We need a two-pole miniature circuit breaker for distribution boards: 5 A, curve C, 400 V AC, 10 kA, 4 kV impulse. Panel builders fit them in rows and want something they can wire fast and trust. It has to hold 5.65 A for an hour, trip within the hour at 7.25 A, and trip at once somewhere between 25 and 50 A. A fault in one pole must open both, even if somebody is holding the handle up. With the contacts open I want at least 5 mm between them, and the user must be able to see from the front what the contacts are doing. Switching should take one finger, under 30 N.

It clips on the 35 x 7.5 top-hat rail (1 mm lips) and takes two 18 mm modules, so 36 mm wide. The board's cover has a 46 mm high opening, and its back sits 44 mm in front of the rail face. Keep it under 100 mm tall and 250 g, with nothing more than 85 mm in front of the rail, even mid-switching. Each terminal takes stranded wire from 1 to 25 mm² (6.6 mm over the strands) and a comb busbar pin, 4 x 1.5 x 12 mm at 17.8 mm pitch, at the same time. It must be finger-safe once wired. It should stay on the rail when someone tugs the wires with 50 N, yet come straight out forwards from between its neighbours when we want it to.

We'll sell 500,000 a year, mid-priced, so cost matters but the breaking capacity comes first. We're a moulding and stamping house. The assembly line lays parts in from one side only, and we can afford one adjustment per pole, no hand fitting.

The designer's answer:

**What the fault and the board ask for**

1. The supply peaks at 400 × 1.414 = 566 V. To force the current to zero, the arcs of both poles together must stand above that.
2. A pole is 18 mm wide. With side walls of 1.2 mm, sunk 0.2 mm at the outside, 15.2 mm is left inside. That width governs the terminals, the arc chamber and the magnet.

**Two complete poles, riveted face to face**

3. Each pole has its own base and cover. One 36 mm case with a middle wall would save a wall, but one pole would have to be loaded from each side, and the line works from one side. Two like poles also share all their moulds, and put two walls between the phases.
4. The shells are glass-filled flame-retardant PA6. Six brass tube rivets run through both poles. Five stand in plastic sleeves that overlap at the seam; the sixth, in the nose, passes through bosses that butt. Tongues across the seam lengthen the surface path towards the rail and from the magnet to the front.

**Putting out the arc**

5. A bare gap of a few millimetres gives only tens of volts, far below 566 V. I split the arc with 11 steel plates, 0.8 mm thick at 1.8 mm pitch. That makes 12 short arcs of about 30 V: 12 × 30 × 2 poles = 720 V. Seven plates would give 480 V and fail.
6. The arc runs down between a copper-plated steel runner and the horn of the fixed contact. Steatite shields, 1.2 mm thick, protect the plastic on both sides, with steel guides cemented behind them to draw the arc. Gas leaves through two vents at the back of the lower end, away from the operator.

**Opening whatever the handle does**

7. A handle linked directly to the contact would hold it shut when held up. So the handle pushes a wire link against a pawl on the contact's rocker, and a trip lever props the pawl. Move the lever and the pawl swings away, freeing the rocker.
8. The contact spring gives about 12 to 13 N at 7.5 mm from the pivot, so the tip at 23 mm gets 12.5 × 7.5 / 23 = 4 N. The rocker runs on by up to 2 mm at the tip as reserve for wear and play.
9. Contact and opening springs together load the rocker with about 150 N mm. The link acts at 10.7 mm, so it carries 14 N. Its line passes only 0.8 mm from the pawl's pin, so the latch seat, 7 mm away, feels 14 × 0.8 / 7 = 1.6 N. That is light enough for a heated strip to release.
10. The handle swings 78° and ends 14° past dead centre, so the springs hold it ON. At the bar, even with the crank square to the link, the effort is 2 × 14 × 5.2 / 12 = 12 N, before friction and the small return springs.
11. The rocker turns 20° to OFF, which leaves the contacts 6 mm apart. The flag behind the window sits on the rocker, not on the handle. It is red for ON, with a green foil on its upper half for OFF. A flag of one colour would look the same in both. Where the foil is missing the window shows red, which errs on the safe side, but a foil that slips down the flag or drops behind the window could show a false OFF.

**Two ways to trip, and both poles together**

12. For overload, a bimetal strip 33.8 x 4 x 0.6 mm carries the current. I estimate that it bends 1.7 mm at 5.65 A and 2.8 mm at 7.25 A. The trip point is set between, at 2.3 mm, by one M2 screw that bends the strip's root over a fulcrum. A braid joins the strip to the upper terminal, so wiring does not upset the setting.
13. For short circuit, a coil of 15.5 turns pulls a plunger through 3 mm. The estimated pull is 0.55 N at 25 A, below the return spring's 0.61 N. It grows with the square of the current to 2.2 N at 50 A, against 1.9 N needed. The striker also knocks the contact open without waiting for the rocker.
14. A tie bar across the handles cannot trip the second pole, because a held bar leaves it closed. A small plastic coupler through the inner walls therefore joins the two trip levers.

**A wire and a comb pin under one screw**

15. Two M5 screws side by side need 2 × 7.8 = 15.6 mm, and there is 15.2 mm. One screw has to do both. It sits in a floating steel frame around the terminal bar: its plate presses the wire on the front, then the frame comes forward and squeezes the pin on the back.
16. The wire space is 7.6 x 9 mm and the pin's gap 1.8 mm. The empty clamp shuts after 7.6 + 1.8 = 9.4 mm, within the screw's 10 mm run, so thin wires are held without a comb.

**On and off the rail**

17. A fixed hook at one end is cheaper, but the breaker must then be tilted or shifted towards the wiring. I use sprung catches at both ends, two at each, so it comes straight forward.
18. Pulling a grip 4.2 mm turns levers with arms of 8.6 and 4.1 mm, which draw the catches back 2.0 mm. Fully out, their noses reach 1.6 mm past the lip's edge. A bridge joins the two grips of each end, and a tooth holds them pulled.

**Making it**

- Shells, windows, handles, tie bar, rockers, pawls, levers, slides, bridges, guards, catches, bobbins, strikers and coupler: injection moulded. The shells open across the pole, with 0.6° draft and side openings on the parting.
- Terminal bars, contacts, yoke, runner, bimetal, splitter plates, arc guides, clamp frames and pressure plates: progressive dies, one thickness each. The clamp frames are spring steel, hardened and tempered after tapping, then coated with zinc flake.
- Terminal screws, plungers and cores: cold headed. Contact tips (silver-graphite, as silver tin oxide may weld to the copper arm) and shields: pressed and fired.
- Chute cheeks: blanked vulcanised fibre. Flag foils: blanked self-adhesive polycarbonate, 0.1 mm thick. Rivets: brass tube, cut to length and flared.
- Coils, springs and links: wound or bent wire.
- Bought: four 2 x 14 and two 1.5 x 12 pins, two M2 nuts, two M2 x 5 set screws, braid.

**Assembly**

1. In jigs, weld runner, bimetal, upper bar, braids and moving contact into one set. Join yoke, fixed contact, tip, coil and lower bar into another, then push in the bobbin, plunger, striker and spring, and press in the core.
2. Run the screws into their frames, peen on the pressure plates, and hang them on the bars. Cement the arc guides to their shields, and stick the green foils on the rockers' flags.
3. Lay into the base: pins, first shield, rocker and pawl, thermal set, adjuster, magnet set and arc chute.
4. Add springs, trip lever, handle, link and second shield, then catches, slides, release levers and guards. Slip the window into the cover and close it.
5. Stack the poles with the coupler between, and rivet.
6. Calibrate through the upper guards and lacquer. Snap on tie bar and bridges, and test.

**Check against the brief**

- Width 36 mm, height 90 mm (under 100): met.
- Reach in front of the rail: met. The tie bar passes 59 + 14.5 = 73.5 mm at mid-swing, under 85.
- Cover: met. The nose is 45 mm high for the 46 mm opening, and the shoulders stand at 43.5 mm, behind the cover's 44.
- Mass: met, about 220 g of 250.
- Contact gap: met, 6 mm against 5.
- Finger force: about 13 N before friction; to be tested.
- Wire and comb pin together: met for size on up to four breakers in a row. Over more, the comb's 17.8 mm pitch drifts too far from the poles' 18 mm for the 1.6 mm of side play in the slots. Longer rows need a separately fed comb for every four breakers.
- Both poles open with the handle held: the travel is there, as the latches let go after 0.8 / 10.5 rad = 4.4° of the trip levers' 14.5°. That one pole's strip or coil can push both latches rests on estimates, so these forces must be measured first.
- Contact indication: met. At ON the window shows the flag from 23° to 13° below its zero line, all red. At OFF, 20° further round, it shows from 4° below to 7° above, all green. The colours meet at 8.5° below. The foils' grip is to be tested, hot and over many switchings: they pass only 62.8 − (48 + 14.6) = 0.2 mm behind the front wall, which could rub a lifted edge loose. If one shifts, the green must be printed on instead.
- Trip currents, 10 kA and 4 kV: to be tested. The arc voltage is an estimate.
- Finger safety: to be tested, wired. With a terminal fully open, the screw head lies only 1.1 mm behind the face, within reach, so unused terminals must be screwed shut. Over the thickest wire it lies 1.1 + 7.6 − 6.6 = 2.1 mm deep, before the strands flatten. A 12 mm ball sinks only 6 − √(6² − 3.6²) = 1.2 mm into the 7.2 mm well, but the standard test finger has a slimmer tip. If that touches the head, the head must lie deeper, which may cost wire space.
- Rail fit: met at 35.0 mm, missed at the 35.3 mm that the rail standard allows. The recess is 35.2 mm and must be widened.
- 50 N tug: to be tested. Straight removal: not shown, even without a comb. About 0.3 mm is left at the lip (2.0 − 1.6, less 0.1 of play on the rail), but the release lever's play on its sleeve can take (4.7 − 4.4) / 2 = 0.15 mm, and a wide rail more. The tolerances must be added up, and the slide's travel lengthened if they use up the rest. With a comb fitted it is missed: the comb has to be drawn out first, because the guards and clamp frames close behind its pins. I ask the buyer whether that will do, since a clamp open to the rear means a new terminal.
- One adjustment per pole: met. Parts laid in from one side: met inside the poles; the jigged sets, flag foils, windows, tie bar and bridges are fitted from other sides, so those stations need fixtures that turn the work. No hand fitting: not shown, until a machine has laid the limp braids and the springs' legs. Cost: not costed, which is due before release.

Weak spots:

- At 2.5 N m the screw pulls about 2500 / (0.2 × 5) = 2500 N. With a comb pin behind the bar, the frame's back web sees up to 2500 × (11/4 − 4/8) / 6 = 940 MPa if its corners give no support. With oiled threads the screw pulls up to 2500 / (0.15 × 5) = 3300 N, and the web sees 3300 × (11/4 − 4/8) / 6 = 1240 MPa. A mild core cannot bear that, so the frames are spring steel, tempered to yield above 1300 MPa, at a higher price, and coated with zinc flake, since electroplating can crack steel this hard. They still need a trial bend, as their corners have only 1 mm inside radius in 2 mm strip, and a torque test with oiled threads. The tapped front is still to be worked out: beside the thread each of its two laps keeps only 9 − 5 = 4 mm of width. If its stress passes the yield, the strip must be wider or thicker.
- After an overload the breaker cannot be closed until the strip has cooled.
- A 10 kA fault heats the strip hard, so its calibration must be checked afterwards. No user can do that, and a drifted strip may let a cable burn: as the trade asks, it must still trip within a minute at 2.8 × 5 = 14 A after the 10 kA test, and within the hour at 1.1 × 7.25 = 8 A after the service test at three quarters of that current, or be redesigned.

The model below has no wider rail recess, no deeper screw heads, no other strip and no clamp open to the rear. The frames' front and trials, the recess, the catches' travel, the latch forces, the foils' grip, the screw heads, the strip, the cost and the buyer's answer on the comb must be settled before I release it.

design.py (build123d, millimetres) builds the pieces and their assembly, and ends with product, the parts list, where each made piece names the folder of its shop programs. Part 1 of 2:

FILE: design.py
"""Two-pole miniature circuit breaker, C5, 400 V, 10 kA, standing OFF."""
from functools import cache
from math import acos, atan2, degrees

from build123d import *


# A pole is drawn from its left side: X forward from the rail face, Y up, Z across from its parting.
pitch, height, wall, rib, lap, slope = 18, 90, 1.2, 1.1, 4.8, 0.6
half = pitch / 2  # the poles are riveted face to face
floor = 7.6  # inside of the side walls
shoulder, front, nose_step, nose_low = 43.5, 64, 58, 22.5
rail_edge, heel = 27.4, -5  # recess 35.2 for the top-hat rail 35 x 7.5 of IEC 60715
rivets = [(4, 11), (4, 79), (39.5, 16.5), (39.5, 73.5), (51, 26), (60.5, 63.6)]
rivet_d, rivet_t, rivet_seat = 2.5, 0.3, 7
window_at, window_h, window_w = 46.4, 2.8, 4.4
port_at, pip_at, peg_hole_at = (57.2, 56.5), (10.5, 56), (5.5, 17)
port_floor, pip_floor, field_depth, border = 7.4, 7.8, 0.2, 1.4
vents, vent_size = (1.1, 3.7), (1.6, 10)

# Terminals; the upper ones are the lower ones turned over
screw_y, well_d, head_d, head_h, head_r, cross_depth, slot_w, slot_depth = 8.7, 7.2, 7.8, 2.6, 1.2, 2, 1, 0.9
screw_d, screw_pitch, screw_l, spigot_d, sink_d = 5, 0.8, 15.2, 2.6, 4  # it runs 10; the empty clamp shuts after 9.4
comb_mouth, wire_mouth = (6.7, 17, 4.8), (16.5, 30, 5.8)  # from, to, half width
guard_x, crossbar_x, guard_w = 6.1, 11.9, 11.2
bar_x, bar_t, bar_w, bar_end, bar_foot = 15.25, 1.5, 8, 3.7, 16.75
comb_gap, comb_w, opening = 1.8, 5.6, 7.6
bar_back, bar_face = bar_x - bar_t / 2, bar_x + bar_t / 2
frame_t, frame_w, frame_y, plate_x, plate_t, plate_w = 2, 9, 9.2, bar_face + opening, 1, 8.2
frame_back = bar_back - comb_gap - frame_t / 2
frame_path = [(25.9, -3.7), (25.9, 5.5), (frame_back, 5.5), (frame_back, -5.5), (27.95, -5.5), (27.95, 5)]
plate_path = [(35.2, 4.1), (plate_x + plate_t / 2, 4.1), (plate_x + plate_t / 2, 13.5)]

# Rail release, likewise at both ends
grip_x, grip_h, tongue_x, tongue_w, tab_root, tab_tip = 37.5, 2.8, 24.5, 7.4, 36.8, 27.8
bridge_x, bridge_t, bridge_w, bridge_l = 39.5, 0.8, 3.4, 23.2
bridge_slot, bridge_ledge, barb = (1.8, 4.6), 1.8, 0.35
end_wall, track, track_rib, slide_w = 1, (1.2, 2.2), (2.3, 3.5), 14.9
slide_travel, hook_x, detent_x, detent_h = 4.2, -0.05, 28.6, 0.7
release_arms, release_rest, release_swing, release_d, release_w = (8.6, 4.1), -22, 28.5, 6.5, 4
catch_w, beak_w, catch_travel, catch_guide, catch_spring_at = 7, 3.4, 2.3, 7.4, (0.05, 15.6)

# Current path and arc control: centre lines of the strips
lower_bar_path = [(bar_x, bar_end), (bar_x, bar_foot), (28.25, bar_foot), (28.25, 29)]
upper_bar_path = [(bar_x, height - bar_end), (bar_x, height - bar_foot), (23.5, height - bar_foot)]
contact_path = [(28.5, 39), (28.5, 47.5), (21, 47.5), (21, 43), (25.5, 37.5), (25.5, 22)]
yoke_path = [(29.5, 46.1), (29.5, 43.6), (42.9, 43.6), (42.9, 24.8), (30.3, 24.8)]
root, root_l = Pos(6.4, 69.1) * Rot(0, 0, -17), 3.6  # the runner's end, which carries the bimetal
runner_path = [(3.3, 20.5), (3.3, 41), (21, 57), (21, 60), root.position, (root * Pos(-root_l, 0)).position]
bend_r, frame_r = 0.8, 0.5  # inside radii, in thicknesses
runner_t, contact_t, strip_w, yoke_t, yoke_w = 0.8, 1, 6, 1, 12.4
bimetal_size, warp, tip_size, tip_at = (33.8, 4, 0.6), 5, (3.6, 4.5, 1), (24.8, 48)
adjuster = root * Pos(-0.75, runner_t / 2 + bimetal_size[2]) * Rot(0, 0, 9) * Pos(0.75, 0)  # the calibration screw's tip; Y is its axis
adjuster_d, adjuster_l, nut_af, nut_t, nut_y, key_hole_x, fulcrum = 2, 5, 4, 1.6, 1.9, 9.05, (15.5, 61.7)
splitters, splitter_pitch, splitter_t, splitter_w, splitter_h = 11, 1.8, 0.8, 13, 15
chute_at, tabs, tab_w, cheek_size = (14.35, 22), (3.5, 9.5), 2, (21.2, 12, 1)
shield_posts, shield_t, guide_t, guide_margin = [(27.4, 37.6), (11, 52.2)], 1.2, 0.8, 4

# Magnetic release
coil_at, coil_r, coil_turns, coil_pitch, lead_r, lead_l = (36, 23.5), 4.7, 15.5, 1.05, 1.7, 4.8
bobbin_d, bobbin_l, flange_r, flange_t = 8.2, 19.6, 4.7, 0.8
core_d, core_l, plunger_d, plunger_l, stroke, striker_d, striker_l = 6.4, 7.6, 6, 12.2, 3, 1.5, 12.6
cone_l, cone_r = 3, (2.7, 1.5)  # conical poles keep up the pull over the long stroke
striker_seat, collar_t = 3, 0.8

# Switch mechanism
handle_at, throw, drum_r, drum_w, cheek_r, slot_h, bead_r = Vector(59, 33), 78, 7.8, 8.5, 10.1, 14.8, 12
cheek_z, bead_d, neck, handle_legs = 6.2, 2.2, 1.6, 150
tie_l, tie_h, tie_front, tie_web = 34.6, 4.9, 11.45, 4.6
pivot, pin_d, pin_l, pawl_pin_d, hub_d, sleeve_d, flag_r, coupler_d = Vector(48, 51), 2, 14, 1.5, 4.2, 4, 14.5, 1.6
crank, crank_angle, link_l, link_d = 5.2, 66, 11.8, 1.2  # at ON the crank is 14 degrees past dead centre
seat_r, pawl_l, latch_depth, eye = 10.5, 6.7, 0.8, (0.1, -4.9)
tilt, pin_play = -20, 0.1  # the rocker on its OFF stop, with the contacts 6 apart; running holes over their pins
# Places on the rocker, as it stands when ON
latch = Rot(0, 0, -16)
pawl_at = latch * Pos(seat_r, pawl_l)
coupler_at, finger_at, spur_at, post_at = (7.4, 7.2), (-13.5, 12), (-16.4, 13.8), (0, 6)
flag_from, flag_to = -23, 11
flag_split, foil_t = -8.5, 0.1  # the window shows -23 to -13 at ON, and -4 to 7 at OFF
rocker_z, lever_z, socket_z = (-2.3, -4.3), (2.7, 4.3), (1.5, 5.9)  # inner and outer faces
arm_t, arm_h, toe_at, toe_r = 1.2, 3.2, (-23, -2), 2  # the rocker overtravels by 2 at the toe, of which the pins' play takes 0.9
contact_spring_x, opening_spring_at = -7.5, Vector(5, 3.1)

# Coil springs: wire, outside, active coils, free and fitted length
opening_spring = (0.6, 4, 9, 15.5, 12)
contact_spring = (0.5, 3.6, 5, 9, 6.5)
plunger_spring = (0.2, 2.6, 8, 10, 5.8)
catch_spring = (0.3, 2.6, 12, 11.5, 8)
# Bent wires: straights, (angle, radius) and (angle, radius, pitch)
link_wire = (link_d, [7.2, (90, 1.2), link_l - 2.4, (90, 1.2), 2.8])
coil_wire = (1, [lead_l, (90, lead_r), lead_l, (coil_turns * 360, coil_r, coil_pitch), lead_l, (90, lead_r), lead_l])
return_r, leg_r, leg_angle, peg_d = 2.6, 6, 38, 1.8  # a return spring's coil, and where pegs meet its legs
return_wire = (0.35, [leg_r, (5.5 * 360, return_r, 0.4), leg_r])
return_preload = 50  # degrees


def bearing(v):
    return degrees(atan2(v.Y, v.X))


def meet(a, ra, b, rb):
    """The point ra from a and rb from b, on the right of the way from a to b."""
    d = (b - a).length
    return a + Vector(ra, 0).rotate(Axis.Z, bearing(b - a) - degrees(acos((ra**2 + d**2 - rb**2) / (2 * ra * d))))


def polar(r, angle):
    return Vector(r, 0).rotate(Axis.Z, angle)


crank_off, crank_on = (handle_at + polar(crank, crank_angle + a) for a in (-throw / 2, throw / 2))
rocker_off = Pos(pivot) * Rot(0, 0, tilt)
pawl_pin = (rocker_off * pawl_at).position
eye_off, eye_tripped = (meet(pawl_pin, Vector(eye).length, at, link_l) for at in (crank_off, crank_on))
# At OFF the link has drawn the pawl clear of its seat, so that the latch is sure to reset
pawl_clear = bearing(eye_off - pawl_pin) - bearing((rocker_off * pawl_at * Pos(eye)).position - pawl_pin)
pawl_swing = bearing(eye_tripped - pawl_pin) - bearing(eye_off - pawl_pin)
pawl_off = rocker_off * pawl_at * Rot(0, 0, pawl_clear)
reset_turn = degrees(latch_depth / seat_r)  # after a trip, the returning pawl pushes the trip lever so far past OFF
handle_off = Pos(handle_at) * Rot(0, 0, -throw / 2)
release_at = Pos(rivets[0]) * Rot(0, 0, release_rest)
pane_at = Pos(front - wall / 2, window_at)
ends = [Location(), Pos(0, height) * Rot(180, 0, 0)]
on_floor = (Align.CENTER, Align.CENTER, Align.MIN)
upright = Rot(-90, 0, 0)  # a piece's Z along the pole's Y
forward = Rot(0, 90, 0)  # a piece's Z along the pole's X


def outline(*points, r=0):
    with BuildSketch() as s:
        Polygon(*points, align=None)
        if r:
            fillet(s.vertices(), r)
    return s.sketch


def rect(x0, y0, x1, y1, r=0):
    return outline((x0, y0), (x1, y0), (x1, y1), (x0, y1), r=r)


def disc(d, at=(0, 0)):
    with BuildSketch() as s, Locations(at):
        Circle(d / 2)
    return s.sketch


def hexagon(across):
    with BuildSketch() as s:
        RegularPolygon(across / 2, 6, major_radius=False)
    return s.sketch


def bar(width, *points):
    """A line of even width with round ends."""
    with BuildSketch() as s:
        for a, b in zip(map(Vector, points), map(Vector, points[1:])):
            SlotCenterPoint((a + b) / 2, b, width)
    return s.sketch


def turned_over(points):
    return [(x, height - y) for x, y in reversed(points)]


def both_ends(*sketches):
    return [at * s for at in ends for s in sketches]


def pad(sketches, z0, z1, mode=Mode.ADD, angle=slope):
    """Extrudes from z0 to z1, narrowing by the mould's draft."""
    start = Plane((0, 0, z0), z_dir=(0, 0, z1 - z0))
    prisms = [Solid.extrude(Pos(0, 0, z0) * f, (0, 0, z1 - z0)) for s in sketches for f in s.faces()]
    add([p.draft(p.faces() - p.faces().filter_by(Plane.XY), start, angle) if angle else p for p in prisms], mode=mode)


def pocket(sketches, z0, z1, angle=slope):
    pad(sketches, z0, z1, Mode.SUBTRACT, angle)


def strip(path, t, width, r=bend_r):
    """Strip bent along a centre line, with its origin at the first point."""
    with BuildPart() as p:
        with BuildLine() as centre:
            FilletPolyline(*[Vector(v) - path[0] for v in path], radius=(r + 0.5) * t)
        with BuildSketch(Plane((0, 0), x_dir=(0, 0, 1), z_dir=Vector(path[1]) - path[0])):
            Rectangle(width, t)
        sweep(path=centre.wire())
    return p.part


def bent_wire(d, moves):
    """Wire that starts along X and bends to the left; coils rise along Z."""
    at = Location()
    with BuildPart() as p:
        for move in moves:
            section = at * Face(Wire.make_circle(d / 2, Plane.YZ))
            if not isinstance(move, tuple):
                extrude(section, move)
                at *= Pos(move, 0)
                continue
            angle, r, lead = (*move, 0)[:3]
            centre, rise = at * Pos(0, r), lead * angle / 360
            if lead:
                sweep(section, centre * Rot(0, 0, -90) * Edge.make_helix(lead, rise, r), is_frenet=True)
            else:
                revolve(section, Axis(centre.position, (0, 0, 1)), angle)
            at = centre * Rot(0, 0, angle) * Pos(0, -r, rise)
    return p.part


def turned(*profile):
    with BuildPart() as p:
        revolve(Plane.XZ * outline(*profile))
    return p.part


def rod(d, length):
    with BuildPart() as p:
        Cylinder(d / 2, length, align=on_floor)
        chamfer(p.edges().filter_by(GeomType.CIRCLE), d / 10)
    return p.part


# Shells: side -1 is the base, on the right of its pole, and side 1 the cover
rim = [(0, rail_edge), (-2, rail_edge), (heel, 23), (-3, 0), (grip_x, 0), (grip_x, 3), (shoulder, 3), (shoulder, 18),
       (42.8, 18), (42.8, 20.8), (shoulder, 20.8), (shoulder, nose_low), (nose_step, nose_low), (nose_step, 23), (front, 23)]
lining = [(wall, 26.1), (-1.4, 26.1), (-3.7, 22.8), (-1.85, end_wall), (36.3, end_wall), (36.3, 4.1), (42.3, 4.1), (42.3, 14),
          (41.2, 14), (41.2, 23.9), (front - wall, 23.9)]


def pane(play=0):
    """The window's section: its ridges lie in grooves of the cover"""
    y = window_h / 2 - 0.05 + play
    return outline((0.5, -y), (0.5, y), (0, y + 0.5), (-0.5, y), (-0.5, -y), (0, -y - 0.5))


@cache
def side_view():
    with BuildSketch() as s:
        add(outline(*rim, *turned_over(rim)))
        fillet(s.vertices().group_by(Axis.X)[-1], 1)
    return s.sketch


def cheek():
    return disc(2 * cheek_r, handle_at) & rect(62, 0, 80, height)


def detent(x, play=0):
    """The section of the tooth on a slide's tab, and of its notches in the shells"""
    return Pos(x, track[1]) * outline((-0.65 - play, 0), (0.65 + play, 0), (0.15 + play, detent_h + play), (-0.15 - play, detent_h + play))


def arc_side(inset=0):
    """The side of the arc's way from the open contacts to the chute"""
    with BuildSketch() as s:
        add(outline((2.7, 37.5), (27.8, 37.5), (27.8, 60.4), (20.5, 60.4), (2.7, 44.3)))
        if inset:
            offset(amount=-inset, kind=Kind.INTERSECTION)
        fillet(s.vertices(), 0.6)
    return s.sketch


@cache
def shell_body(side):
    """The outside of a shell; its side is sunk within a border and the collars of its holes."""
    face = side * half
    collars = [disc(7.2, at) for at in rivets[:-1]] + [disc(10.4, port_at), rect(nose_step - 0.5, port_at[1] - 2, front, height)]
    collars += [disc(9.6, pip_at), disc(6.2, peg_hole_at)] if side < 0 else []
    field = offset(side_view() + cheek(), -border, kind=Kind.INTERSECTION, mode=Mode.PRIVATE) - collars
    rays = [Pos(handle_at) * Rot(0, 0, a) for a in (-24, 24)]
    seal = Pos(42.1, height / 2 + side * (screw_y - height / 2), face) * forward
    with BuildPart() as p:
        pad(side_view(), 0, face)
        chamfer(p.faces().sort_by(Axis.Z, reverse=side > 0)[0].edges(), 0.25)
        pad(cheek(), side * cheek_z, face)
        pad(disc(17, handle_at), side * cheek_z, side * window_w)
        pocket([field.faces().sort_by(SortBy.AREA)[-1]], face, face - side * field_depth, 0)
        pocket([at * rect(7.7, -1.6, 12, 1.6, 0.8) for at in rays], face, side * 7.3)  # notches for a handle lock
        pocket([disc(4.6, at) for at in rivets], face, side * rivet_seat)
        pocket(disc(7.8, port_at), face, side * port_floor, 20)
        extrude(seal * bar(2.2, (-0.8, 0), (0.8, 0)), 2, (1, 0, 0), mode=Mode.SUBTRACT)  # notch for a terminal seal
        if side < 0:
            pocket(disc(7, pip_at), face, -pip_floor, 10)
            pad(disc(4, pip_at), -pip_floor, -pip_floor - 0.6, angle=10)
            pocket(disc(3.6, peg_hole_at), face, -6.5)
    return p.part


def shell_room(side):
    """The inside of a shell: its hollow less ribs, seats and bosses"""
    def stand(sketches, top=0):
        pocket(sketches, side * floor, side * top)

    def ribs(*lines):
        return [bar(rib, *line) for line in lines]

    spring_x = pivot.X + opening_spring_at.X
    with BuildPart() as p:
        pad(outline(*lining, *turned_over(lining)), 0, side * floor)
        pad(disc(13.6, handle_at), 0, side * cheek_z)
        stand(rect(0, 25.5, 2.55, height - 25.5))
        stand([disc(4.6, at) for at in rivets] + [rect(*rivets[-1], front, 67)] + both_ends(rect(38.5, 13.9, 43, 17)))
        stand([disc(6.6, at) for at in rivets] + both_ends(rect(41, 6.6, 43, 10.8)), 5.9)
        stand(disc(9.6, port_at) + bar(5, (60.8, 55), (60.8, 51)), cheek_z)  # also keeps the pawl's pin in
        # terminal shaft with the guides of frame, slide and guard
        stand(both_ends(rect(26, track_rib[0], 37, track_rib[1]), *ribs([(42.5, 13.85), (35, 13.85), (34, 14.35), (10.05, 14.35), (10.05, 4.25)])))
        stand(both_ends(rect(5, track_rib[0], 11, track_rib[1]) + rect(10, track_rib[0], 32, 4.6)), guard_w / 2 + 0.1)
        stand(both_ends(*[rect(a, track_rib[0], b, track_rib[1]) for a, b in ((hook_x + slide_travel, guard_x - 0.05), (bar_face + 0.05, 18))]), 4.8)
        stand(both_ends(*ribs(*[[(10.1, frame_y + y), (32, frame_y + y)] for y in (-1.8, 1.8)])), 6.7)
        # seats of the bars' feet, which take the screwdriver's push and the wire's pull
        stand(both_ends(*[rect(x, 14.5, x + rib, bar_foot - bar_t / 2) for x in (17.4, 22.2)]))
        stand(ribs([(11.4, 14.4), (13.5, 18.05), (25.8, 18.05), (26.9, 19.15), (26.9, 34.8)], [(20.5, height - 18.05), (23, height - 18.05)]))
        # channel of the catch, with guides and spring seat, and the shoulder of its lever
        stand(both_ends(*ribs([(2, 15.1), (2, 27)]), rect(-1.15, 14.5, 2.3, catch_spring_at[1]), rect(-0.75, catch_guide - rib, 0.35, catch_guide)))
        stand(both_ends(rect(-4, 21.5, 2, 22.6), rect(-3, catch_guide - rib, 0, catch_guide)), catch_w / 2 + 0.15)
        stand(both_ends(rect(-1.15, 18, 2, 19.1)), 1.4)
        stand(both_ends(*ribs([(3, 12), (2, 15.1)])), release_w / 2 + 0.15)
        # mechanism: pin bosses, post of the handle spring, pocket of the opening spring
        stand([disc(hub_d, at) for at in (pivot, handle_at)], window_w)
        stand(disc(peg_d, handle_at + polar(leg_r, handle_legs + leg_angle)), 6.4)
        stand([rect(spring_x + x, 61, spring_x + x + rib, 67) for x in (-3.3, 2.2)])
        stand(ribs([(spring_x, 64), (spring_x, 66.5)]), 5.5 if side < 0 else 0)
        # seats of yoke and bobbin
        stand([*ribs([(44, 30), (44, 40)], [(40.8, 44.7), (41.8, 44.7)]), rect(33.8, 22.3, 42, coil_at[1] - 0.05) + rect(40.8, 22.3, 50, 24.3)])
        stand(ribs(*[[(coil_at[0], y - 1.2), (coil_at[0], y + 1)] for _, y in yoke_path[2:4]]), yoke_w / 2 + 0.05)
        # the runner's foot and fulcrum, and the partition that holds its knee and screens the bimetal from the arc
        stand([rect(2, 19.4, 4.9, 20.45) + rect(3.75, 19.4, 4.9, 21.6), disc(2.2, fulcrum), *ribs([(20.6, 61.35), (26.8, 61.35)])])
        stand(adjuster * (rect(-5, 1, 3.1, 4.6) + rect(1.6, 4, 3.1, 6) - rect(-nut_af / 2, nut_y - 0.05, nut_af / 2, nut_y + nut_t)))  # cage of the calibration nut
        # arc chamber: chute pocket, baffle of the vent, and the walled pocket of the arc guide, which the shield shuts
        x, y = (size / 2 + 0.05 for size in cheek_size[:2])
        stand(Pos(chute_at) * Pos(0, sum(tabs) / 2) * (rect(-x - 1.7, -y - rib, x + 1.7, y + rib) - rect(-x, -y, x, y)), splitter_w / 2 + 0.1)
        stand(ribs([(10.5, 19.5), (10.5, 21.3)]))
        stand(arc_side(guide_margin - 0.7 - rib) - arc_side(guide_margin - 0.7), strip_w / 2 + shield_t + 0.1)
        stand(ribs([(18, 40.5), (18, 49)]), strip_w / 2 + shield_t + guide_t + 0.2)
        if side < 0:
            stop = rect(8.5, -1.5, 12, 0) + bar(rib, (10.25, -1), (10.25, -16.7))
            stand(rocker_off * Rot(0, 0, flag_from) * stop, 2.3)  # stop of the rocker, braced against the yoke's seat
            stand(disc(8.6, pip_at), 6.7)
            stand(disc(5.8, peg_hole_at), 5.5)
        else:
            stand(ribs([(55, 44), (63, 44)]), cheek_z)  # keeps the link in
    return p.part


def shell(side):
    nose = rect(nose_step, 0, 80, height)
    with BuildPart() as p:
        add(shell_body(side))
        add(shell_room(side), mode=Mode.SUBTRACT)
        if side > 0:  # the cover's nose reaches to the far side of the handle
            pad((nose & p.faces().group_by(Axis.Z)[0].sort_by(SortBy.AREA)[-1]).faces(), 0, -window_w, angle=0.7)
            pocket(rect(wall, 15.8, 3, height - 15.8), 0, lap + 0.1)
            pocket([disc(4.7, at) for at in rivets[:-1]], 0, lap)
            pocket(rect(33, 22, 41.8, 25) + rect(41, 23.3, 50, 25), 0, lap + 0.1)
            pocket(both_ends(rect(42.3, 17.5, 45, 20.5)), 0, 4.2)
        else:
            pocket(nose, 0, -window_w)
            # sleeves and tongues cross the seam: creepage to the rivets, to the rail, and from the yoke to the front
            pad([disc(4.4, at) for at in rivets[:-1]], 0, lap)
            pad([rect(1.55, 16, 2.45, height - 16), rect(34, 22.45, 41.7, 23.3) + rect(40.9, 23, 41.7, 24.2) + rect(41, 23.4, 49.8, 24.2)], 0, lap)
            pad([disc(2.4, at) for at in shield_posts], -floor, lap)  # they locate both arc shields
        pocket(Pos(handle_at) * rect(0, -slot_h / 2, 20, slot_h / 2), -window_w, window_w, 0)
        pocket(pane_at * (pane(0.05) + rect(-1, -window_h / 2, 1, window_h / 2)), 0, -window_w, 0)
        pocket([Pos(handle_at) * Rot(0, 0, a) * rect(7.7, -0.7, 10, 0.7) for a in (-24, 24)], side * window_w, side * cheek_z)
        pocket(both_ends(rect(42.6, 16.5, 45, nose_low - 0.1)), 0, side * 4.5)
        pocket([disc(rivet_d + 0.28, at) for at in rivets], side * rivet_seat, -side * lap)
        pocket([disc(pin_d + 0.05, at) for at in (pivot, handle_at)], 0, side * (pin_l / 2 + 0.05), 0)
        pocket(Pos(port_at) * bar(4.6, polar(1.5, 130), polar(1.2, -75)), side * 6, side * half, 0)  # the coupler's way from ON to reset
        # openings for comb, wire, slide, bar, catch, gas and screws
        for x0, x1, z in (comb_mouth, wire_mouth, (tongue_x, 38, tongue_w / 2 + 0.15)):
            pocket(both_ends(rect(x0, -1, x1, 2)), 0, side * z)
        pocket(both_ends(rect(35, end_wall, 38, 2.45)), 0, side * floor)
        pocket(both_ends(*[detent(detent_x + x, 0.05) for x in (0, slide_travel)]), 0, side * 1.8, 0)
        pocket(both_ends(rect(bar_back - 0.05, 13, bar_face + 0.05, 15.2)), 0, side * (bar_w / 2 + 0.05))
        pocket(both_ends(rect(-3.7, 20.5, -3, 26) + rect(-3.7, 22.7, 0, 28)), 0, side * (catch_w / 2 + 0.15))
        pocket(both_ends(rect(heel - 1, 23.1, -3, 26)), 0, side * (beak_w / 2 + 0.2))
        pocket([Pos(x, 0) * rect(-vent_size[0] / 2, -1, vent_size[0] / 2, 2) for x in vents], 0, side * vent_size[1] / 2)
        pocket(adjuster * rect(-0.15 - adjuster_d / 2, 0, 0.15 + adjuster_d / 2, adjuster_l), 0, side * (adjuster_d / 2 + 0.1))
        with Locations([at * Pos(shoulder, screw_y) * forward for at in ends]):
            Cylinder(well_d / 2, 3, mode=Mode.SUBTRACT)
    return p.part


def make_base():
    return shell(-1)


def make_cover():
    return shell(1)


def make_rivet():
    r, reach = rivet_d / 2, pitch / 2 + rivet_seat
    upper = [(r - rivet_t, reach + rivet_t), (1.85, reach + rivet_t), (1.85, reach), (r, reach)]
    return turned(*upper, *[(x, -z) for x, z in reversed(upper)])


def make_window():
    with BuildPart() as p:
        extrude(pane(), window_w - 0.1)
    return p.part


def bead(d):
    return outline((-0.7, -d / 2), (-0.1, -d / 2), (0.9, -0.35), (0.9, 0.35), (-0.1, d / 2), (-0.7, d / 2))


def make_handle():
    corner = Vector(front - handle_at.X, slot_h / 2).rotate(Axis.Z, -throw / 2)  # the shell's edge that stops the lever
    flank = [(6.6, 3), (corner.X, corner.Y), (9.1, 1.3), (10.1, 1.3), (10.2, neck / 2), (bead_r, neck / 2)]
    crank_at, peg_at = polar(crank, crank_angle), polar(leg_r, handle_legs - leg_angle + throw / 2)
    profile = disc(2 * drum_r) + outline(*flank, *[(x, -y) for x, y in reversed(flank)]) + Pos(bead_r, 0) * bead(bead_d)
    hollow = disc(2 * (drum_r - wall)) - disc(4.6) - bar(3.4, (0, 0), 2 * crank_at) - bar(2.2, (0, 0), 1.2 * peg_at)
    with BuildPart() as p:
        for side in (-1, 1):
            pad(profile, 0, side * drum_w / 2)
            pocket(hollow, side * drum_w / 2, side * 0.8)
        pad(disc(peg_d, peg_at), -drum_w / 2, -5.6)
        Hole((pin_d + pin_play) / 2)
        pocket(disc(link_d + pin_play, crank_at), drum_w / 2, -3.05, 0)
    return p.part


def make_tie_bar():
    """A channel that snaps over the beads of both handles; at ON and at OFF one ribbed face looks forward."""
    depth, reach = 1.7, tie_l / 2
    faces = [Pos(-bead_r, 0) * Rot(flip, 0, throw / 2) * Pos(tie_front, 0) for flip in (0, 180)]
    roof = [(at * Pos(0, y)).position for at, way in zip(faces, (1, -1)) for y in (-6.2, -8.9)[::way]]
    with BuildPart() as p:
        extrude(outline((-depth, tie_h / 2), *roof, (-depth, -tie_h / 2)), reach, both=True)
        pocket([at * disc(0.3, (0, -6.6 - 0.5 * k)) for at in faces for k in range(5)], -13.5, 13.5, 0)
        with Locations([Pos(2.3, y, z) * upright for y in (-1.9, 1.9) for z in (-pitch / 2, pitch / 2)]):
            add(Solid.extrude((Pos(0, 0, -0.45) * (disc(10) & rect(-6, -5, -3.9, 5))).face(), (0, 0, 0.9)))  # lobes over the levers
        for side in (-1, 1):
            pocket(bead(bead_d - 0.1) + rect(-depth, 0.03 - neck / 2, 0, neck / 2 - 0.03), side * tie_web, side * reach, -slope)
        pocket(rect(-depth, -neck / 2, 0.7, neck / 2), wall - tie_web, tie_web - wall, 0)  # two webs locate it between the levers
    return p.part


# Mechanism, releases, current path and arc control
def make_rocker():
    q, x, face = pawl_at.position, contact_spring_x, rocker_z[0]
    top = arm_h / 2 + contact_spring[-1]
    seat = Rot(0, 0, -tilt) * Pos(opening_spring_at)
    sector = outline((0, 0), polar(20, flag_from), polar(20, flag_to))
    plate = (outline((x - 2.9, -3), (10, -3), (13, 1), (q.X, q.Y), (1, 3), (1, top + wall), (x - 2.9, top + wall))
             + disc(3.8, q) + (disc(2 * flag_r) & sector) - seat * rect(-2.4, 0, 2.6, 9) + seat * rect(-3, -3, 2.1, 0) + seat * rect(-0.8, -1, 0.8, 1.4))
    with BuildPart() as p:
        pad(plate, *rocker_z)
        pad([disc(5.8), rect(x - 2.9, 0.3, x - 1.9, 3)], face, -arm_t / 2 - 0.1)  # the moving contact runs between these and the trip lever
        pad(disc(sleeve_d), face, arm_t / 2 + 0.05)
        pad(disc(3.8, q), face, 1.2)
        pad((disc(2 * flag_r) - disc(2 * flag_r - 2)) & sector, face, 1)
        pad(rect(x - 2.9, top - 1, x + 2.9, top + wall) - rect(x - 1.9, 0, x + 1.9, top), face, 2)
        pad(rect(-7, -3, -5, -arm_h / 2), face, 1)  # lifts the moving contact
        pad(disc(peg_d, post_at), face, floor - 0.15)  # ends at the wall, so that the latch spring's leg cannot slip off
        Hole((pin_d + pin_play) / 2)
        with Locations(q):
            Hole(pawl_pin_d / 2 + 0.04)
    return p.part


def make_flag_foil():
    """Green for OFF, on the upper half of the rocker's red flag."""
    sector = outline((0, 0), polar(20, flag_split), polar(20, flag_to - 0.5))
    with BuildPart() as p:
        pad((disc(2 * (flag_r + foil_t)) - disc(2 * flag_r)) & sector, rocker_z[1] + 0.1, 0.9, angle=0)
    return p.part


def make_pawl():
    """Its waist clears the trip lever's coupler socket when it has swung free."""
    nose = -pawl_l - latch_depth
    with BuildPart() as p:
        pad(disc(3.3) + disc(3.3, eye) + bar(1.8, (0, 0), eye) + outline((0.08, 0), (0.08, nose), (1.5, nose + 0.2), (1.5, 0)), 0, 3)
        Hole((pawl_pin_d + pin_play) / 2)
        with Locations(eye):
            Hole((link_d + pin_play) / 2)
    return p.part


def make_trip_lever():
    """Its four arms: latch seat, coupler socket, finger for the bimetal, anvil, through which the striker knocks the contact 1.4 open."""
    seat = latch * outline((0, 0), (seat_r, 0), (seat_r, -latch_depth - 0.3), (12, -latch_depth - 0.3), (12, -2.2), (0, -2.8))
    anvil, lip = rect(-14, -4.6, -10, -2.85), rect(-14, -4.6, -11.5, 3)
    flat = Pos(finger_at) * Rot(0, 0, reset_turn - tilt) * rect(0, -3, 2, 2)  # clears the shells' shoulder as the latch resets
    spur = bar(1.2, finger_at, spur_at)  # keeps the finger from closing in under a hot bimetal
    plate = (disc(6) + seat + bar(2.6, (0, 0), (post_at[0] + 2.3, post_at[1]), coupler_at) + disc(3.3, coupler_at)
             + bar(2.6, finger_at, polar(15, 90 + 2 * leg_angle), (0, 0)) + bar(2.4, (0, 0), (-12, -3.2)) + anvil + lip)
    with BuildPart() as p:
        pad(plate + spur - flat, *lever_z)
        pad([anvil, disc(2, finger_at) - flat], lever_z[0], -1.5)
        pad([lip, spur - flat, disc(5.8)], lever_z[0], arm_t / 2 + 0.1)
        for z in zip(lever_z, socket_z):
            pad(disc(3.25, coupler_at), *z)
        pad(disc(peg_d, polar(leg_r, 90 + 2 * leg_angle)), lever_z[1], 5.6)
        Hole((pin_d + pin_play) / 2)
        with Locations(coupler_at):
            Hole(coupler_d / 2)
    return p.part


def make_coupler():
    """Passes the inner walls, so that either trip lever turns the other; its shoulders keep it between their sockets."""
    r, t = coupler_d / 2 - 0.05, socket_z[1] - socket_z[0]
    return turned((0, 0), (r, 0), (r, t), (1, t), (1, pitch), (r, pitch), (r, pitch + t), (0, pitch + t))


def make_moving_contact():
    edge, (x, y) = arm_h / 2, toe_at
    with BuildPart() as p:
        with BuildSketch() as s:
            Circle(3.5)  # 5.5 from the yoke
            add(outline((0, edge), (x + 2, edge), (x - 2.8, edge - 1), (x - 1.8, y), (x, -edge), (0, -edge)))
            add([disc(2 * toe_r, toe_at), rect(contact_spring_x - 0.9, 0, contact_spring_x + 0.9, edge + 1.5)])
            fillet(s.vertices().filter_by(lambda v: v.X < x - 2.5 or v.Y > edge + 1 and v.X < -5), 0.6)
            Circle((sleeve_d + pin_play) / 2, mode=Mode.SUBTRACT)
        extrude(amount=arm_t, dir=(0, 0, 1))
    return p.part


def make_link():
    return bent_wire(*link_wire)


def make_return_spring():
    return bent_wire(*return_wire)


def make_coil():
    """Enamelled wire: at 25 A it pulls 0.55 N, under the spring's preload; at 50 A 2.2 N, where spring and both latches need 1.9."""
    return bent_wire(*coil_wire)


def coil_spring(wire, outer, coils, free, fitted):
    return turned((outer / 2 - wire, 0), (outer / 2, 0), (outer / 2, fitted), (outer / 2 - wire, fitted))


def make_opening_spring():
    return coil_spring(*opening_spring)


def make_contact_spring():
    return coil_spring(*contact_spring)


def make_plunger_spring():
    return coil_spring(*plunger_spring)


def make_catch_spring():
    return coil_spring(*catch_spring)


def make_fixed_contact():
    return strip(contact_path, contact_t, strip_w)


def make_contact_tip():
    with BuildPart() as p:
        Box(*tip_size, align=on_floor)
    return p.part


def make_arc_runner():
    return strip(runner_path, runner_t, strip_w)


def make_bimetal():
    """Grade TB 20110, 12 milliohms: at the finger it warps 1.7 at 5.65 A and 2.8 at 7.25 A.
    It trips at 2.3: 0.4 idle, 1.2 to unlatch, and 0.7 that it gives against the latches."""
    with BuildPart() as p:
        extrude(rect(0, -bimetal_size[1] / 2, bimetal_size[0], bimetal_size[1] / 2, 0.5), bimetal_size[2])
    return p.part


def make_lower_bar():
    return strip(lower_bar_path, bar_t, bar_w)


def make_upper_bar():
    """A braid joins it to the bimetal's root, so that wiring leaves the calibration alone."""
    return strip(upper_bar_path, bar_t, bar_w)


def make_yoke():
    axis = Pos(Vector(coil_at) - yoke_path[0]) * upright
    with BuildPart() as p:
        add(strip(yoke_path, yoke_t, yoke_w))
        extrude(axis * disc(core_d), 2 * bobbin_l, mode=Mode.SUBTRACT)
        extrude(axis * disc(bobbin_d + 0.1), bobbin_l / 2, mode=Mode.SUBTRACT)
    return p.part


def make_bobbin():
    """Pushed through yoke and coil once these are welded; the core is pressed into its straight mouth, 0.04 tight."""
    bore, mouth, r, end = plunger_d / 2 + 0.07, core_d / 2 + 0.025, bobbin_d / 2, bobbin_l - 0.05
    return turned((1, 0), (flange_r, 0), (flange_r, flange_t), (r, flange_t), (r, end),
                  (mouth, end), (mouth, bobbin_l + yoke_t - core_l), (bore, flange_t), (1, flange_t))


def plunger_profile():
    r, bore, land, seat = plunger_d / 2, striker_d / 2 - 0.03, plunger_l - cone_l, plunger_l - striker_seat
    return [(0, 0), (r - 0.3, 0), (r, 0.3), (r, land), (cone_r[0], land), (cone_r[1], plunger_l), (bore, plunger_l), (bore, seat), (0, seat)]


def make_plunger():
    return turned(*plunger_profile())


def core_profile():
    r, head, seat = core_d / 2 + 0.045, core_d / 2 + 0.7, cone_l + collar_t + plunger_spring[-1] - stroke
    mouth, bore = (x + 0.05 for x in cone_r)
    return [(bore, seat), (bore, cone_l), (mouth, 0), (r - 0.15, 0), (r, 0.4), (r, core_l), (head, core_l), (head, core_l + 0.8), (0.9, core_l + 0.8), (0.9, seat)]


def make_core():
    return turned(*core_profile())


def make_striker():
    """The plunger spring bears on its collar, and so keeps it seated."""
    with BuildPart() as p:
        add(rod(striker_d, striker_l))
        pad(disc(plunger_spring[1]), striker_seat, striker_seat + collar_t, angle=0)
    return p.part


def make_splitter():
    x = splitter_w / 2
    with BuildPart() as p:
        with BuildSketch():
            add(outline((-x, 0), (x, 0), (x, splitter_h), (3.5, splitter_h), (0.6, 8), (-0.6, 8), (-3.5, splitter_h), (-x, splitter_h), r=0.4))
            with Locations([(side * x, y) for side in (-1, 1) for y in tabs]):
                Rectangle(2 * cheek_size[2], tab_w)
        extrude(amount=splitter_t)
    return p.part


def make_chute_cheek():
    with BuildPart() as p:
        with BuildSketch():
            Rectangle(*cheek_size[:2])
            with GridLocations(splitter_pitch, tabs[1] - tabs[0], splitters, 2):
                Rectangle(splitter_t, tab_w - 0.06, mode=Mode.SUBTRACT)
        extrude(amount=cheek_size[2])
    return p.part


def make_arc_shield():
    with BuildPart() as p:
        extrude(arc_side(), shield_t)
        with Locations(shield_posts):
            Hole(1.4)
    return p.part


def make_arc_guide():
    """Cemented to the back of the shield, well inside its edges: it draws the arc, and bridges neither contacts nor chute."""
    with BuildPart() as p:
        extrude(arc_side(guide_margin), guide_t)
    return p.part


def make_frame():
    """Its ends lap at the front, and are tapped M5 together: 4 of thread, as in a nut of DIN 934, then hardened and tempered."""
    with BuildPart() as p:
        add(strip(frame_path, frame_t, frame_w, frame_r))
        with Locations(Pos(0, -frame_path[0][1], screw_y - frame_y) * forward):
            Cylinder(screw_d / 2, 4 * frame_t, mode=Mode.SUBTRACT)
    return p.part


def make_pressure_plate():
    """Its skirt shuts the mouth behind it, so that no wire goes in on the wrong side."""
    with BuildPart() as p:
        add(strip(plate_path, plate_t, plate_w, frame_r))
        with Locations(Pos(Vector(plate_x, screw_y) - plate_path[0]) * forward.inverse()):
            CounterSinkHole(spigot_d / 2 + 0.1, sink_d / 2, counter_sink_angle=90)
    return p.part


def cross():
    arm, tick = rect(-2.2, -0.6, 2.2, 0.6), Rot(0, 0, 45) * outline((-2.4, 0), (0, -0.35), (2.4, 0), (0, 0.35))
    return arm + tick + Rot(0, 0, 90) * (arm + tick)


def make_terminal_screw(peened=True):
    """M5 with Pozidriv cross and slot; the spigot is peened behind the pressure plate."""
    r, end = spigot_d / 2, -screw_l - plate_t
    tip = [(r, end + 0.55), (r + 0.55, end), (0, end)] if peened else [(r, end - 0.3), (0, end - 0.3)]
    with BuildPart() as p:
        add(turned((0, head_h), (head_d / 2, head_h), (head_d / 2, 0), (screw_d / 2, 0), (screw_d / 2, -screw_l), (r, -screw_l), *tip))
        fillet(p.edges().filter_by(GeomType.CIRCLE).sort_by(Axis.Z)[-1], head_r)
        pocket(cross(), head_h, head_h - cross_depth, 0)
        pocket(rect(-head_d, -slot_w / 2, head_d, slot_w / 2), head_h, head_h - slot_depth, 0)
    return p.part


def make_guard():
    """Parts comb and wire, and shuts the mouth off from the gas duct."""
    w, top = guard_w / 2, bar_end - 0.05
    with BuildPart() as p:
        pad(rect(guard_x, -w, bar_face, w), top, track_rib[0], angle=0)
        pad([rect(guard_x, -w, guard_x + 0.8, w), rect(crossbar_x, -w, bar_face, w)], top, track[0], angle=0)
        pad(rect(crossbar_x, 0.1 - comb_mouth[2], bar_face, comb_mouth[2] - 0.1), track[0], 0.5, angle=10)
        pocket(rect(bar_back - comb_gap, -comb_w / 2, bar_back, comb_w / 2), 0, top, 0)
        with Locations((key_hole_x, 0)):  # for the calibration key
            Hole(0.65)
    return p.part


def make_slide():
    """Terminal cover with grip; pulled forward, its rear bar turns the release lever, and the tooth of its tab holds it there."""
    w, rail, nose = slide_w / 2, wire_mouth[2], (tab_tip + 3.3, 0)
    window, tab = ((disc(2 * (3.3 + gap), nose) + rect(nose[0], -9, tab_root, 9)) & rect(0, -1.8 - gap, tab_root, 1.8 + gap) for gap in (0.7, 0))
    with BuildPart() as p:
        pad(rect(hook_x, -w, grip_x, w) - rect(hook_x, -rail, tongue_x, rail), *track, angle=0)
        pad(rect(hook_x - 1.55, -w, hook_x, w), track[0], 3.8, angle=0)
        pad(rect(grip_x, -half + 0.1, shoulder, half - 0.1, 0.4), grip_h, bridge_t, angle=0)
        pad(rect(tongue_x, -tongue_w / 2, grip_x, tongue_w / 2) + rect(tongue_x, -4.6, tongue_x + rib, 4.6), track[0], bridge_t, angle=0)
        pocket(window, 0, grip_h, 0)
        pad(tab, *track, angle=0)
        extrude(Plane.XZ * detent(detent_x), 1, both=True)
        with Locations((bridge_x, 0, grip_h)):  # slot and ledges for the bridge
            Box(*bridge_slot, 2 * grip_h, mode=Mode.SUBTRACT)
            Box(bridge_slot[0], bridge_slot[1] + 2, 2 * (grip_h - bridge_ledge), mode=Mode.SUBTRACT)
        with Locations([((grip_x + shoulder) / 2, side * half, (bridge_t + grip_h) / 2) for side in (-1, 1)]):
            Box(4, 2.4, 0.8, mode=Mode.SUBTRACT)
    return p.part


def make_bridge():
    """Ties the grips of two slides: at each end a hook and a peg keep it square in the slot. It bows to let its hooks in."""
    y, ledge, top, reach = (pitch + bridge_slot[1]) / 2 - 0.05, bridge_ledge + 0.05, grip_h - 0.1, (bridge_l - bridge_w) / 2
    hook = outline((y - 1, 0), (y, 0), (y, ledge), (y + barb, ledge), (y + barb, ledge + 0.3), (y, top), (y - 1, top))
    with BuildPart() as p:
        extrude(bar(bridge_w, (0, -reach), (0, reach)), bridge_t)
        for angle in (0, 180):
            extrude(Rot(0, 0, angle) * (Plane.YZ * (hook + rect(y - 4.1, 0, y - 3, top))), bridge_slot[0] / 2 - 0.02, both=True)
    return p.part


def make_release_lever():
    """Turns on a rivet's sleeve, and draws the catch with twice the slide's force."""
    toe, lobe = (0, -release_arms[0]), polar(release_arms[1], 180 - release_swing / 2 - release_rest)
    profile = disc(release_d) + bar(1.6, (1.2, 0), toe) + bar(1.6, (2.2, -0.5), toe) + bar(1.4, polar(2.5, 160), lobe)
    with BuildPart() as p:
        for side in (-1, 1):
            pad(profile, 0, side * release_w / 2, angle=0)
        Hole(2.35)
    return p.part


def make_catch():
    """Its nose reaches 1.3 behind the rail's lip, in a slot of 1.1 to 1.3, and its throat wedges the lip's edge; the lead-in has 40 degrees."""
    seat, tip, foot = catch_spring_at[1] + catch_spring[-1], rail_edge + 1.7, catch_guide + catch_travel
    stem = [(-3.6, seat), (-2.6, 22.6), (-2.6, 14), (-2, 9), (-2, 6.2), (-0.85, 6.2), (-0.85, foot), (0.5, foot), (0.5, 11.28), (-1.05, 11.28),
            (-1.35, 14), (-1.35, seat), (1.35, seat), (1.35, 25.5), (-0.1, 25.5)]
    nose = [(-0.1, 27.35), (-0.65, 27.35), (-1.1, 28), (-1.3, tip), (-1.6, tip), (-3.6, rail_edge)]
    with BuildPart() as p:
        for side in (-1, 1):
            pad(outline(*stem, *nose), 0, side * catch_w / 2)
            pad(outline(nose[-1], (heel, 26.2), (heel, 25.5), (-3, 25.5), (-3, rail_edge)), 0, side * beak_w / 2)
            pocket(disc(1.5, (-1.85, 25.6)), side * catch_w / 2, side * 0.7)
    return p.part


def make_adjuster():
    """Set screw M2 x 5, ISO 4026: it bends the runner's end over the fulcrum, and a turn brings the bimetal 1 nearer the finger."""
    with BuildPart() as p:
        Cylinder(adjuster_d / 2, adjuster_l, align=(Align.CENTER, Align.CENTER, Align.MAX))
        chamfer(p.edges().sort_by(Axis.Z)[0], 0.25)
        extrude(hexagon(0.9), -1.5, mode=Mode.SUBTRACT)
    return p.part


def make_nut():
    """Nut M2, ISO 4032."""
    with BuildPart() as p:
        extrude(hexagon(nut_af), nut_t)
        Hole(adjuster_d / 2)
    return p.part


if __name__ == "__main__":
    poles = [Plane((x, 0, 0), x_dir=(0, -1, 0), z_dir=(-1, 0, 0)).location for x in (pitch / 2, -pitch / 2)]
    middle = poles[0] * Pos(0, 0, pitch / 2)
    on_coil = Pos(coil_at) * upright
    screw_x = plate_x + plate_t + screw_l
    handle_spring = Pos(handle_at) * Rot(0, 0, handle_legs - 180) * Pos(-leg_r, -return_r, -7)
    latch_spring = rocker_off * Rot(0, 0, leg_angle - 90) * Pos(-leg_r, -return_r, 4.6)
    opening_seat = Pos(pivot + opening_spring_at) * Pos(0, 0, -3.3) * upright
    contact_seat = rocker_off * Pos(contact_spring_x, arm_h / 2) * upright
    plunger_seat = on_coil * Pos(0, 0, flange_t + plunger_l)
    collar_seat = plunger_seat * Pos(0, 0, collar_t)
    catch_seat = Pos(catch_spring_at) * upright

    def in_poles(piece, *places):
        return [pole * at * piece for pole in poles for at in places or [Location()]]

    def at_ends(piece, place=Location()):
        return in_poles(piece, *[end * place for end in ends])

    bridge, rivet = make_bridge(), make_rivet()
    assembly = Compound(children=[
        *in_poles(make_base()),  # Base
        *in_poles(make_cover()),  # Cover
        *[middle * Pos(at) * rivet for at in rivets],  # Rivet
        *in_poles(make_window(), pane_at * Pos(0, 0, 0.05 - window_w)),  # Window
        *in_poles(make_handle(), handle_off),  # Handle
        middle * handle_off * Pos(bead_r, 0) * make_tie_bar(),  # Tie bar-1
        *in_poles(rod(pin_d, pin_l), *[Pos(at) * Pos(0, 0, -pin_l / 2) for at in (handle_at, pivot)]),  # Pivot pin
        *in_poles(make_link(), Pos(crank_off) * Rot(0, 0, bearing(eye_off - crank_off) - 90) * Pos(0, 0, -3) * Rot(0, -90, 0)),  # Link
        *in_poles(make_rocker(), rocker_off),  # Rocker
        *in_poles(make_flag_foil(), rocker_off),  # Flag foil
        *in_poles(rod(pawl_pin_d, 12), pawl_off * Pos(0, 0, -6)),  # Pawl pin
        *in_poles(make_pawl(), pawl_off * Pos(0, 0, 1.25)),  # Pawl
        *in_poles(make_trip_lever(), rocker_off),  # Trip lever
        poles[0] * rocker_off * Pos(*coupler_at, socket_z[0]) * make_coupler(),  # Coupler-1
        *in_poles(make_moving_contact(), rocker_off * Pos(0, 0, -arm_t / 2)),  # Moving contact
        *in_poles(make_return_spring(), handle_spring, latch_spring),  # Return spring
        *in_poles(make_opening_spring(), opening_seat),  # Opening spring
        *in_poles(make_contact_spring(), contact_seat),  # Contact spring
        *in_poles(make_upper_bar(), Pos(upper_bar_path[0])),  # Upper bar
        *in_poles(make_bimetal(), root * Pos(-root_l, runner_t / 2) * upright),  # Bimetal
        *in_poles(make_arc_runner(), Pos(runner_path[0])),  # Arc runner
        *in_poles(make_adjuster(), adjuster * Pos(0, adjuster_l) * upright),  # Calibration screw
        *in_poles(make_nut(), adjuster * Pos(0, nut_y) * upright * Rot(0, 0, 30)),  # Calibration nut
        *in_poles(make_fixed_contact(), Pos(contact_path[0])),  # Fixed contact
        *in_poles(make_contact_tip(), Pos(tip_at) * upright),  # Contact tip
        *in_poles(make_lower_bar(), Pos(lower_bar_path[0])),  # Lower bar
        *in_poles(make_yoke(), Pos(yoke_path[0])),  # Yoke
        *in_poles(make_bobbin(), on_coil),  # Bobbin
        *in_poles(make_coil(), on_coil * Rot(0, 0, -90) * Pos(coil_r - lead_l - lead_r, -lead_l - lead_r, 2.55)),  # Coil
        *in_poles(make_plunger(), on_coil * Pos(0, 0, flange_t)),  # Plunger
        *in_poles(make_striker(), plunger_seat * Pos(0, 0, -striker_seat)),  # Striker
        *in_poles(make_plunger_spring(), collar_seat),  # Plunger spring
        *in_poles(make_core(), plunger_seat * Pos(0, 0, stroke - cone_l)),  # Core
        *in_poles(make_splitter(), *[Pos(chute_at) * at * forward * Pos(0, 0, -splitter_t / 2) for at in GridLocations(splitter_pitch, 0, splitters, 1)]),  # Splitter plate
        *in_poles(make_chute_cheek(), *[Pos(chute_at) * Rot(0, a, 0) * Pos(0, sum(tabs) / 2, splitter_w / 2) for a in (180, 0)]),  # Chute cheek
        *in_poles(make_arc_shield(), Pos(0, 0, -strip_w / 2 - shield_t), Pos(0, 0, strip_w / 2)),  # Arc shield
        *in_poles(make_arc_guide(), Pos(0, 0, -strip_w / 2 - shield_t - guide_t), Pos(0, 0, strip_w / 2 + shield_t)),  # Arc guide
        *at_ends(make_frame(), Pos(0, frame_y) * upright * Pos(frame_path[0])),  # Clamp frame
        *at_ends(make_pressure_plate(), Pos(plate_path[0])),  # Pressure plate
        *at_ends(make_terminal_screw(), Pos(screw_x, screw_y) * forward * Rot(0, 0, 80)),  # Terminal screw
        *at_ends(make_guard(), upright),  # Terminal guard
        *at_ends(make_slide(), upright),  # Slide
        *at_ends(make_release_lever(), release_at),  # Release lever
        *[middle * end * Pos(bridge_x, 0) * upright * bridge for end in ends],  # Bridge
        *at_ends(make_catch()),  # Rail catch
        *at_ends(make_catch_spring(), catch_seat),  # Catch spring
    ])

    def spot(n, at=Location(), z=0):
        """A place in pole n, as a point of the product."""
        return list((poles[n - 1] * (at if isinstance(at, Location) else Pos(at)) * Pos(0, 0, z)).position)

    def put(*copies, way=(-1, 0, 0), travel=25):
        return {"put": list(copies), "from": list(way), "travel": travel}

    def group(name, *steps):
        return {"group": name, "steps": list(steps)}

    def joint(name, kind, on, at, span=None, axis=(-1, 0, 0), **more):
        return {"name": name, "type": kind, "on": on, "moves": name, "at": at, "axis": list(axis), **({"range": span} if span else {}), **more}

    grey, dark, filled, polyester = "#dcdddc plastic", "#2e2f31 plastic", "PA6-GF30 V0", "PBT-GF30 V0"
    made = {
        "Base": (filled, grey), "Cover": (filled, grey), "Rivet": ("brass C260", "brass"), "Window": ("PC V0", "clear"),
        "Terminal guard": ("PA6 V0", dark), "Release lever": (polyester, dark),
        "Handle": (filled, "#1c1c1e plastic"), "Tie bar": ("PA6 V0", dark), "Slide": ("PA6 V0", dark), "Bridge": (filled, dark),
        "Rail catch": (polyester, dark), "Rocker": (polyester, "#c4261d plastic"), "Flag foil": ("PC V0", "#7fae3f plastic"), "Pawl": ("PPS-GF40", "#b5281e plastic"),
        "Trip lever": (filled, "#e6dfc8 plastic"), "Coupler": (filled, dark), "Striker": (polyester, "white plastic"),
        "Bobbin": (polyester, "white plastic"), "Link": ("stainless steel 304", "stainless steel"),
        **{f"{n} spring": ("spring steel", "blackened steel") for n in ("Return", "Opening", "Contact", "Plunger", "Catch")},
        "Moving contact": ("copper ETP", "silver"), "Contact tip": ("silver contact AgC4", "silver"),
        **{n: ("copper ETP", "tin") for n in ("Upper bar", "Lower bar")},
        "Coil": ("copper ETP", "copper"), "Fixed contact": ("copper ETP", "copper"), "Arc runner": ("steel DC01", "copper"),
        "Bimetal": ("bimetal strip steel", "steel"), "Arc shield": ("ceramic steatite", "white"), "Chute cheek": ("vulcanised fibre", "#a5392f plastic"),
        **{n: ("steel DC01", "zinc steel") for n in ("Arc guide", "Pressure plate")}, "Clamp frame": ("spring steel", "zinc steel"),
        "Yoke": ("steel DC01", "nickel"), "Splitter plate": ("steel DC01", "nickel"),
        "Plunger": ("cold-heading steel C10C", "zinc steel"), "Core": ("cold-heading steel C10C", "zinc steel"),
        "Terminal screw": ("cold-heading steel C10C", "brass"),
    }
    pieces = {n: {"folder": n.lower().replace(" ", "_"), "material": m, "finish": f} for n, (m, f) in made.items()}
    pieces["Rivet"]["set"] = pieces["Terminal screw"]["set"] = True
    pieces["Terminal screw"]["threads"] = [{"male": True, "d": screw_d, "pitch": screw_pitch, "from": [0, 0, -screw_pitch], "to": [0, 0, -screw_l]}]
    lap_from, lap_to = ([k * frame_t, -frame_path[0][1], screw_y - frame_y] for k in (-0.5, 1.5))
    pieces["Clamp frame"]["threads"] = [{"male": False, "d": screw_d, "pitch": screw_pitch, "from": lap_from, "to": lap_to}]
    pieces |= {"Pivot pin": {"bought": "ISO2338 2x14"}, "Pawl pin": {"bought": "ISO2338 1.5x12"},
               "Calibration nut": {"bought": "ISO4032 M2"}, "Calibration screw": {"bought": "ISO4026 M2x5"}}

    latched, tripped, reset = ({"pawl 1": a, "pawl 2": a} for a in (-pawl_clear, pawl_swing, 0))
    closed = {"handle": throw, **latched}
    up, down, ahead, back = (0, 0, 1), (0, 0, -1), (0, -1, 0), (0, 1, 0)
    bodies = {"case": ["Base-1"], "handle": ["Handle-1", "Handle-2", "Tie bar-1"], "trip": ["Trip lever-1", "Trip lever-2", "Coupler-1"],
              "lower grip": ["Slide-1", "Slide-3", "Bridge-1"], "upper grip": ["Slide-2", "Slide-4", "Bridge-2"]}
    joints = [joint("handle", "hinge", "case", spot(1, handle_at), [0, throw], after=reset),
              *[joint(n, "slide", "case", spot(1, end * Pos(grip_x, track[0])), [0, slide_travel], ahead, holds_by=[f"Slide-{k}", "Base-1"])
                for n, k, end in zip(("lower grip", "upper grip"), (1, 2), ends)]]
    stops = [{"joint": "handle", "at": a, "between": ["Handle-1", "Cover-1"]} for a in (0, throw)]
    joins = [[f"Rivet-{k + 1}", s, "stake"] for k in range(len(rivets)) for s in ("Base-1", "Cover-2")]
    loops, followers, limbs, springs, harnesses, order = [], [], [], [], [], []
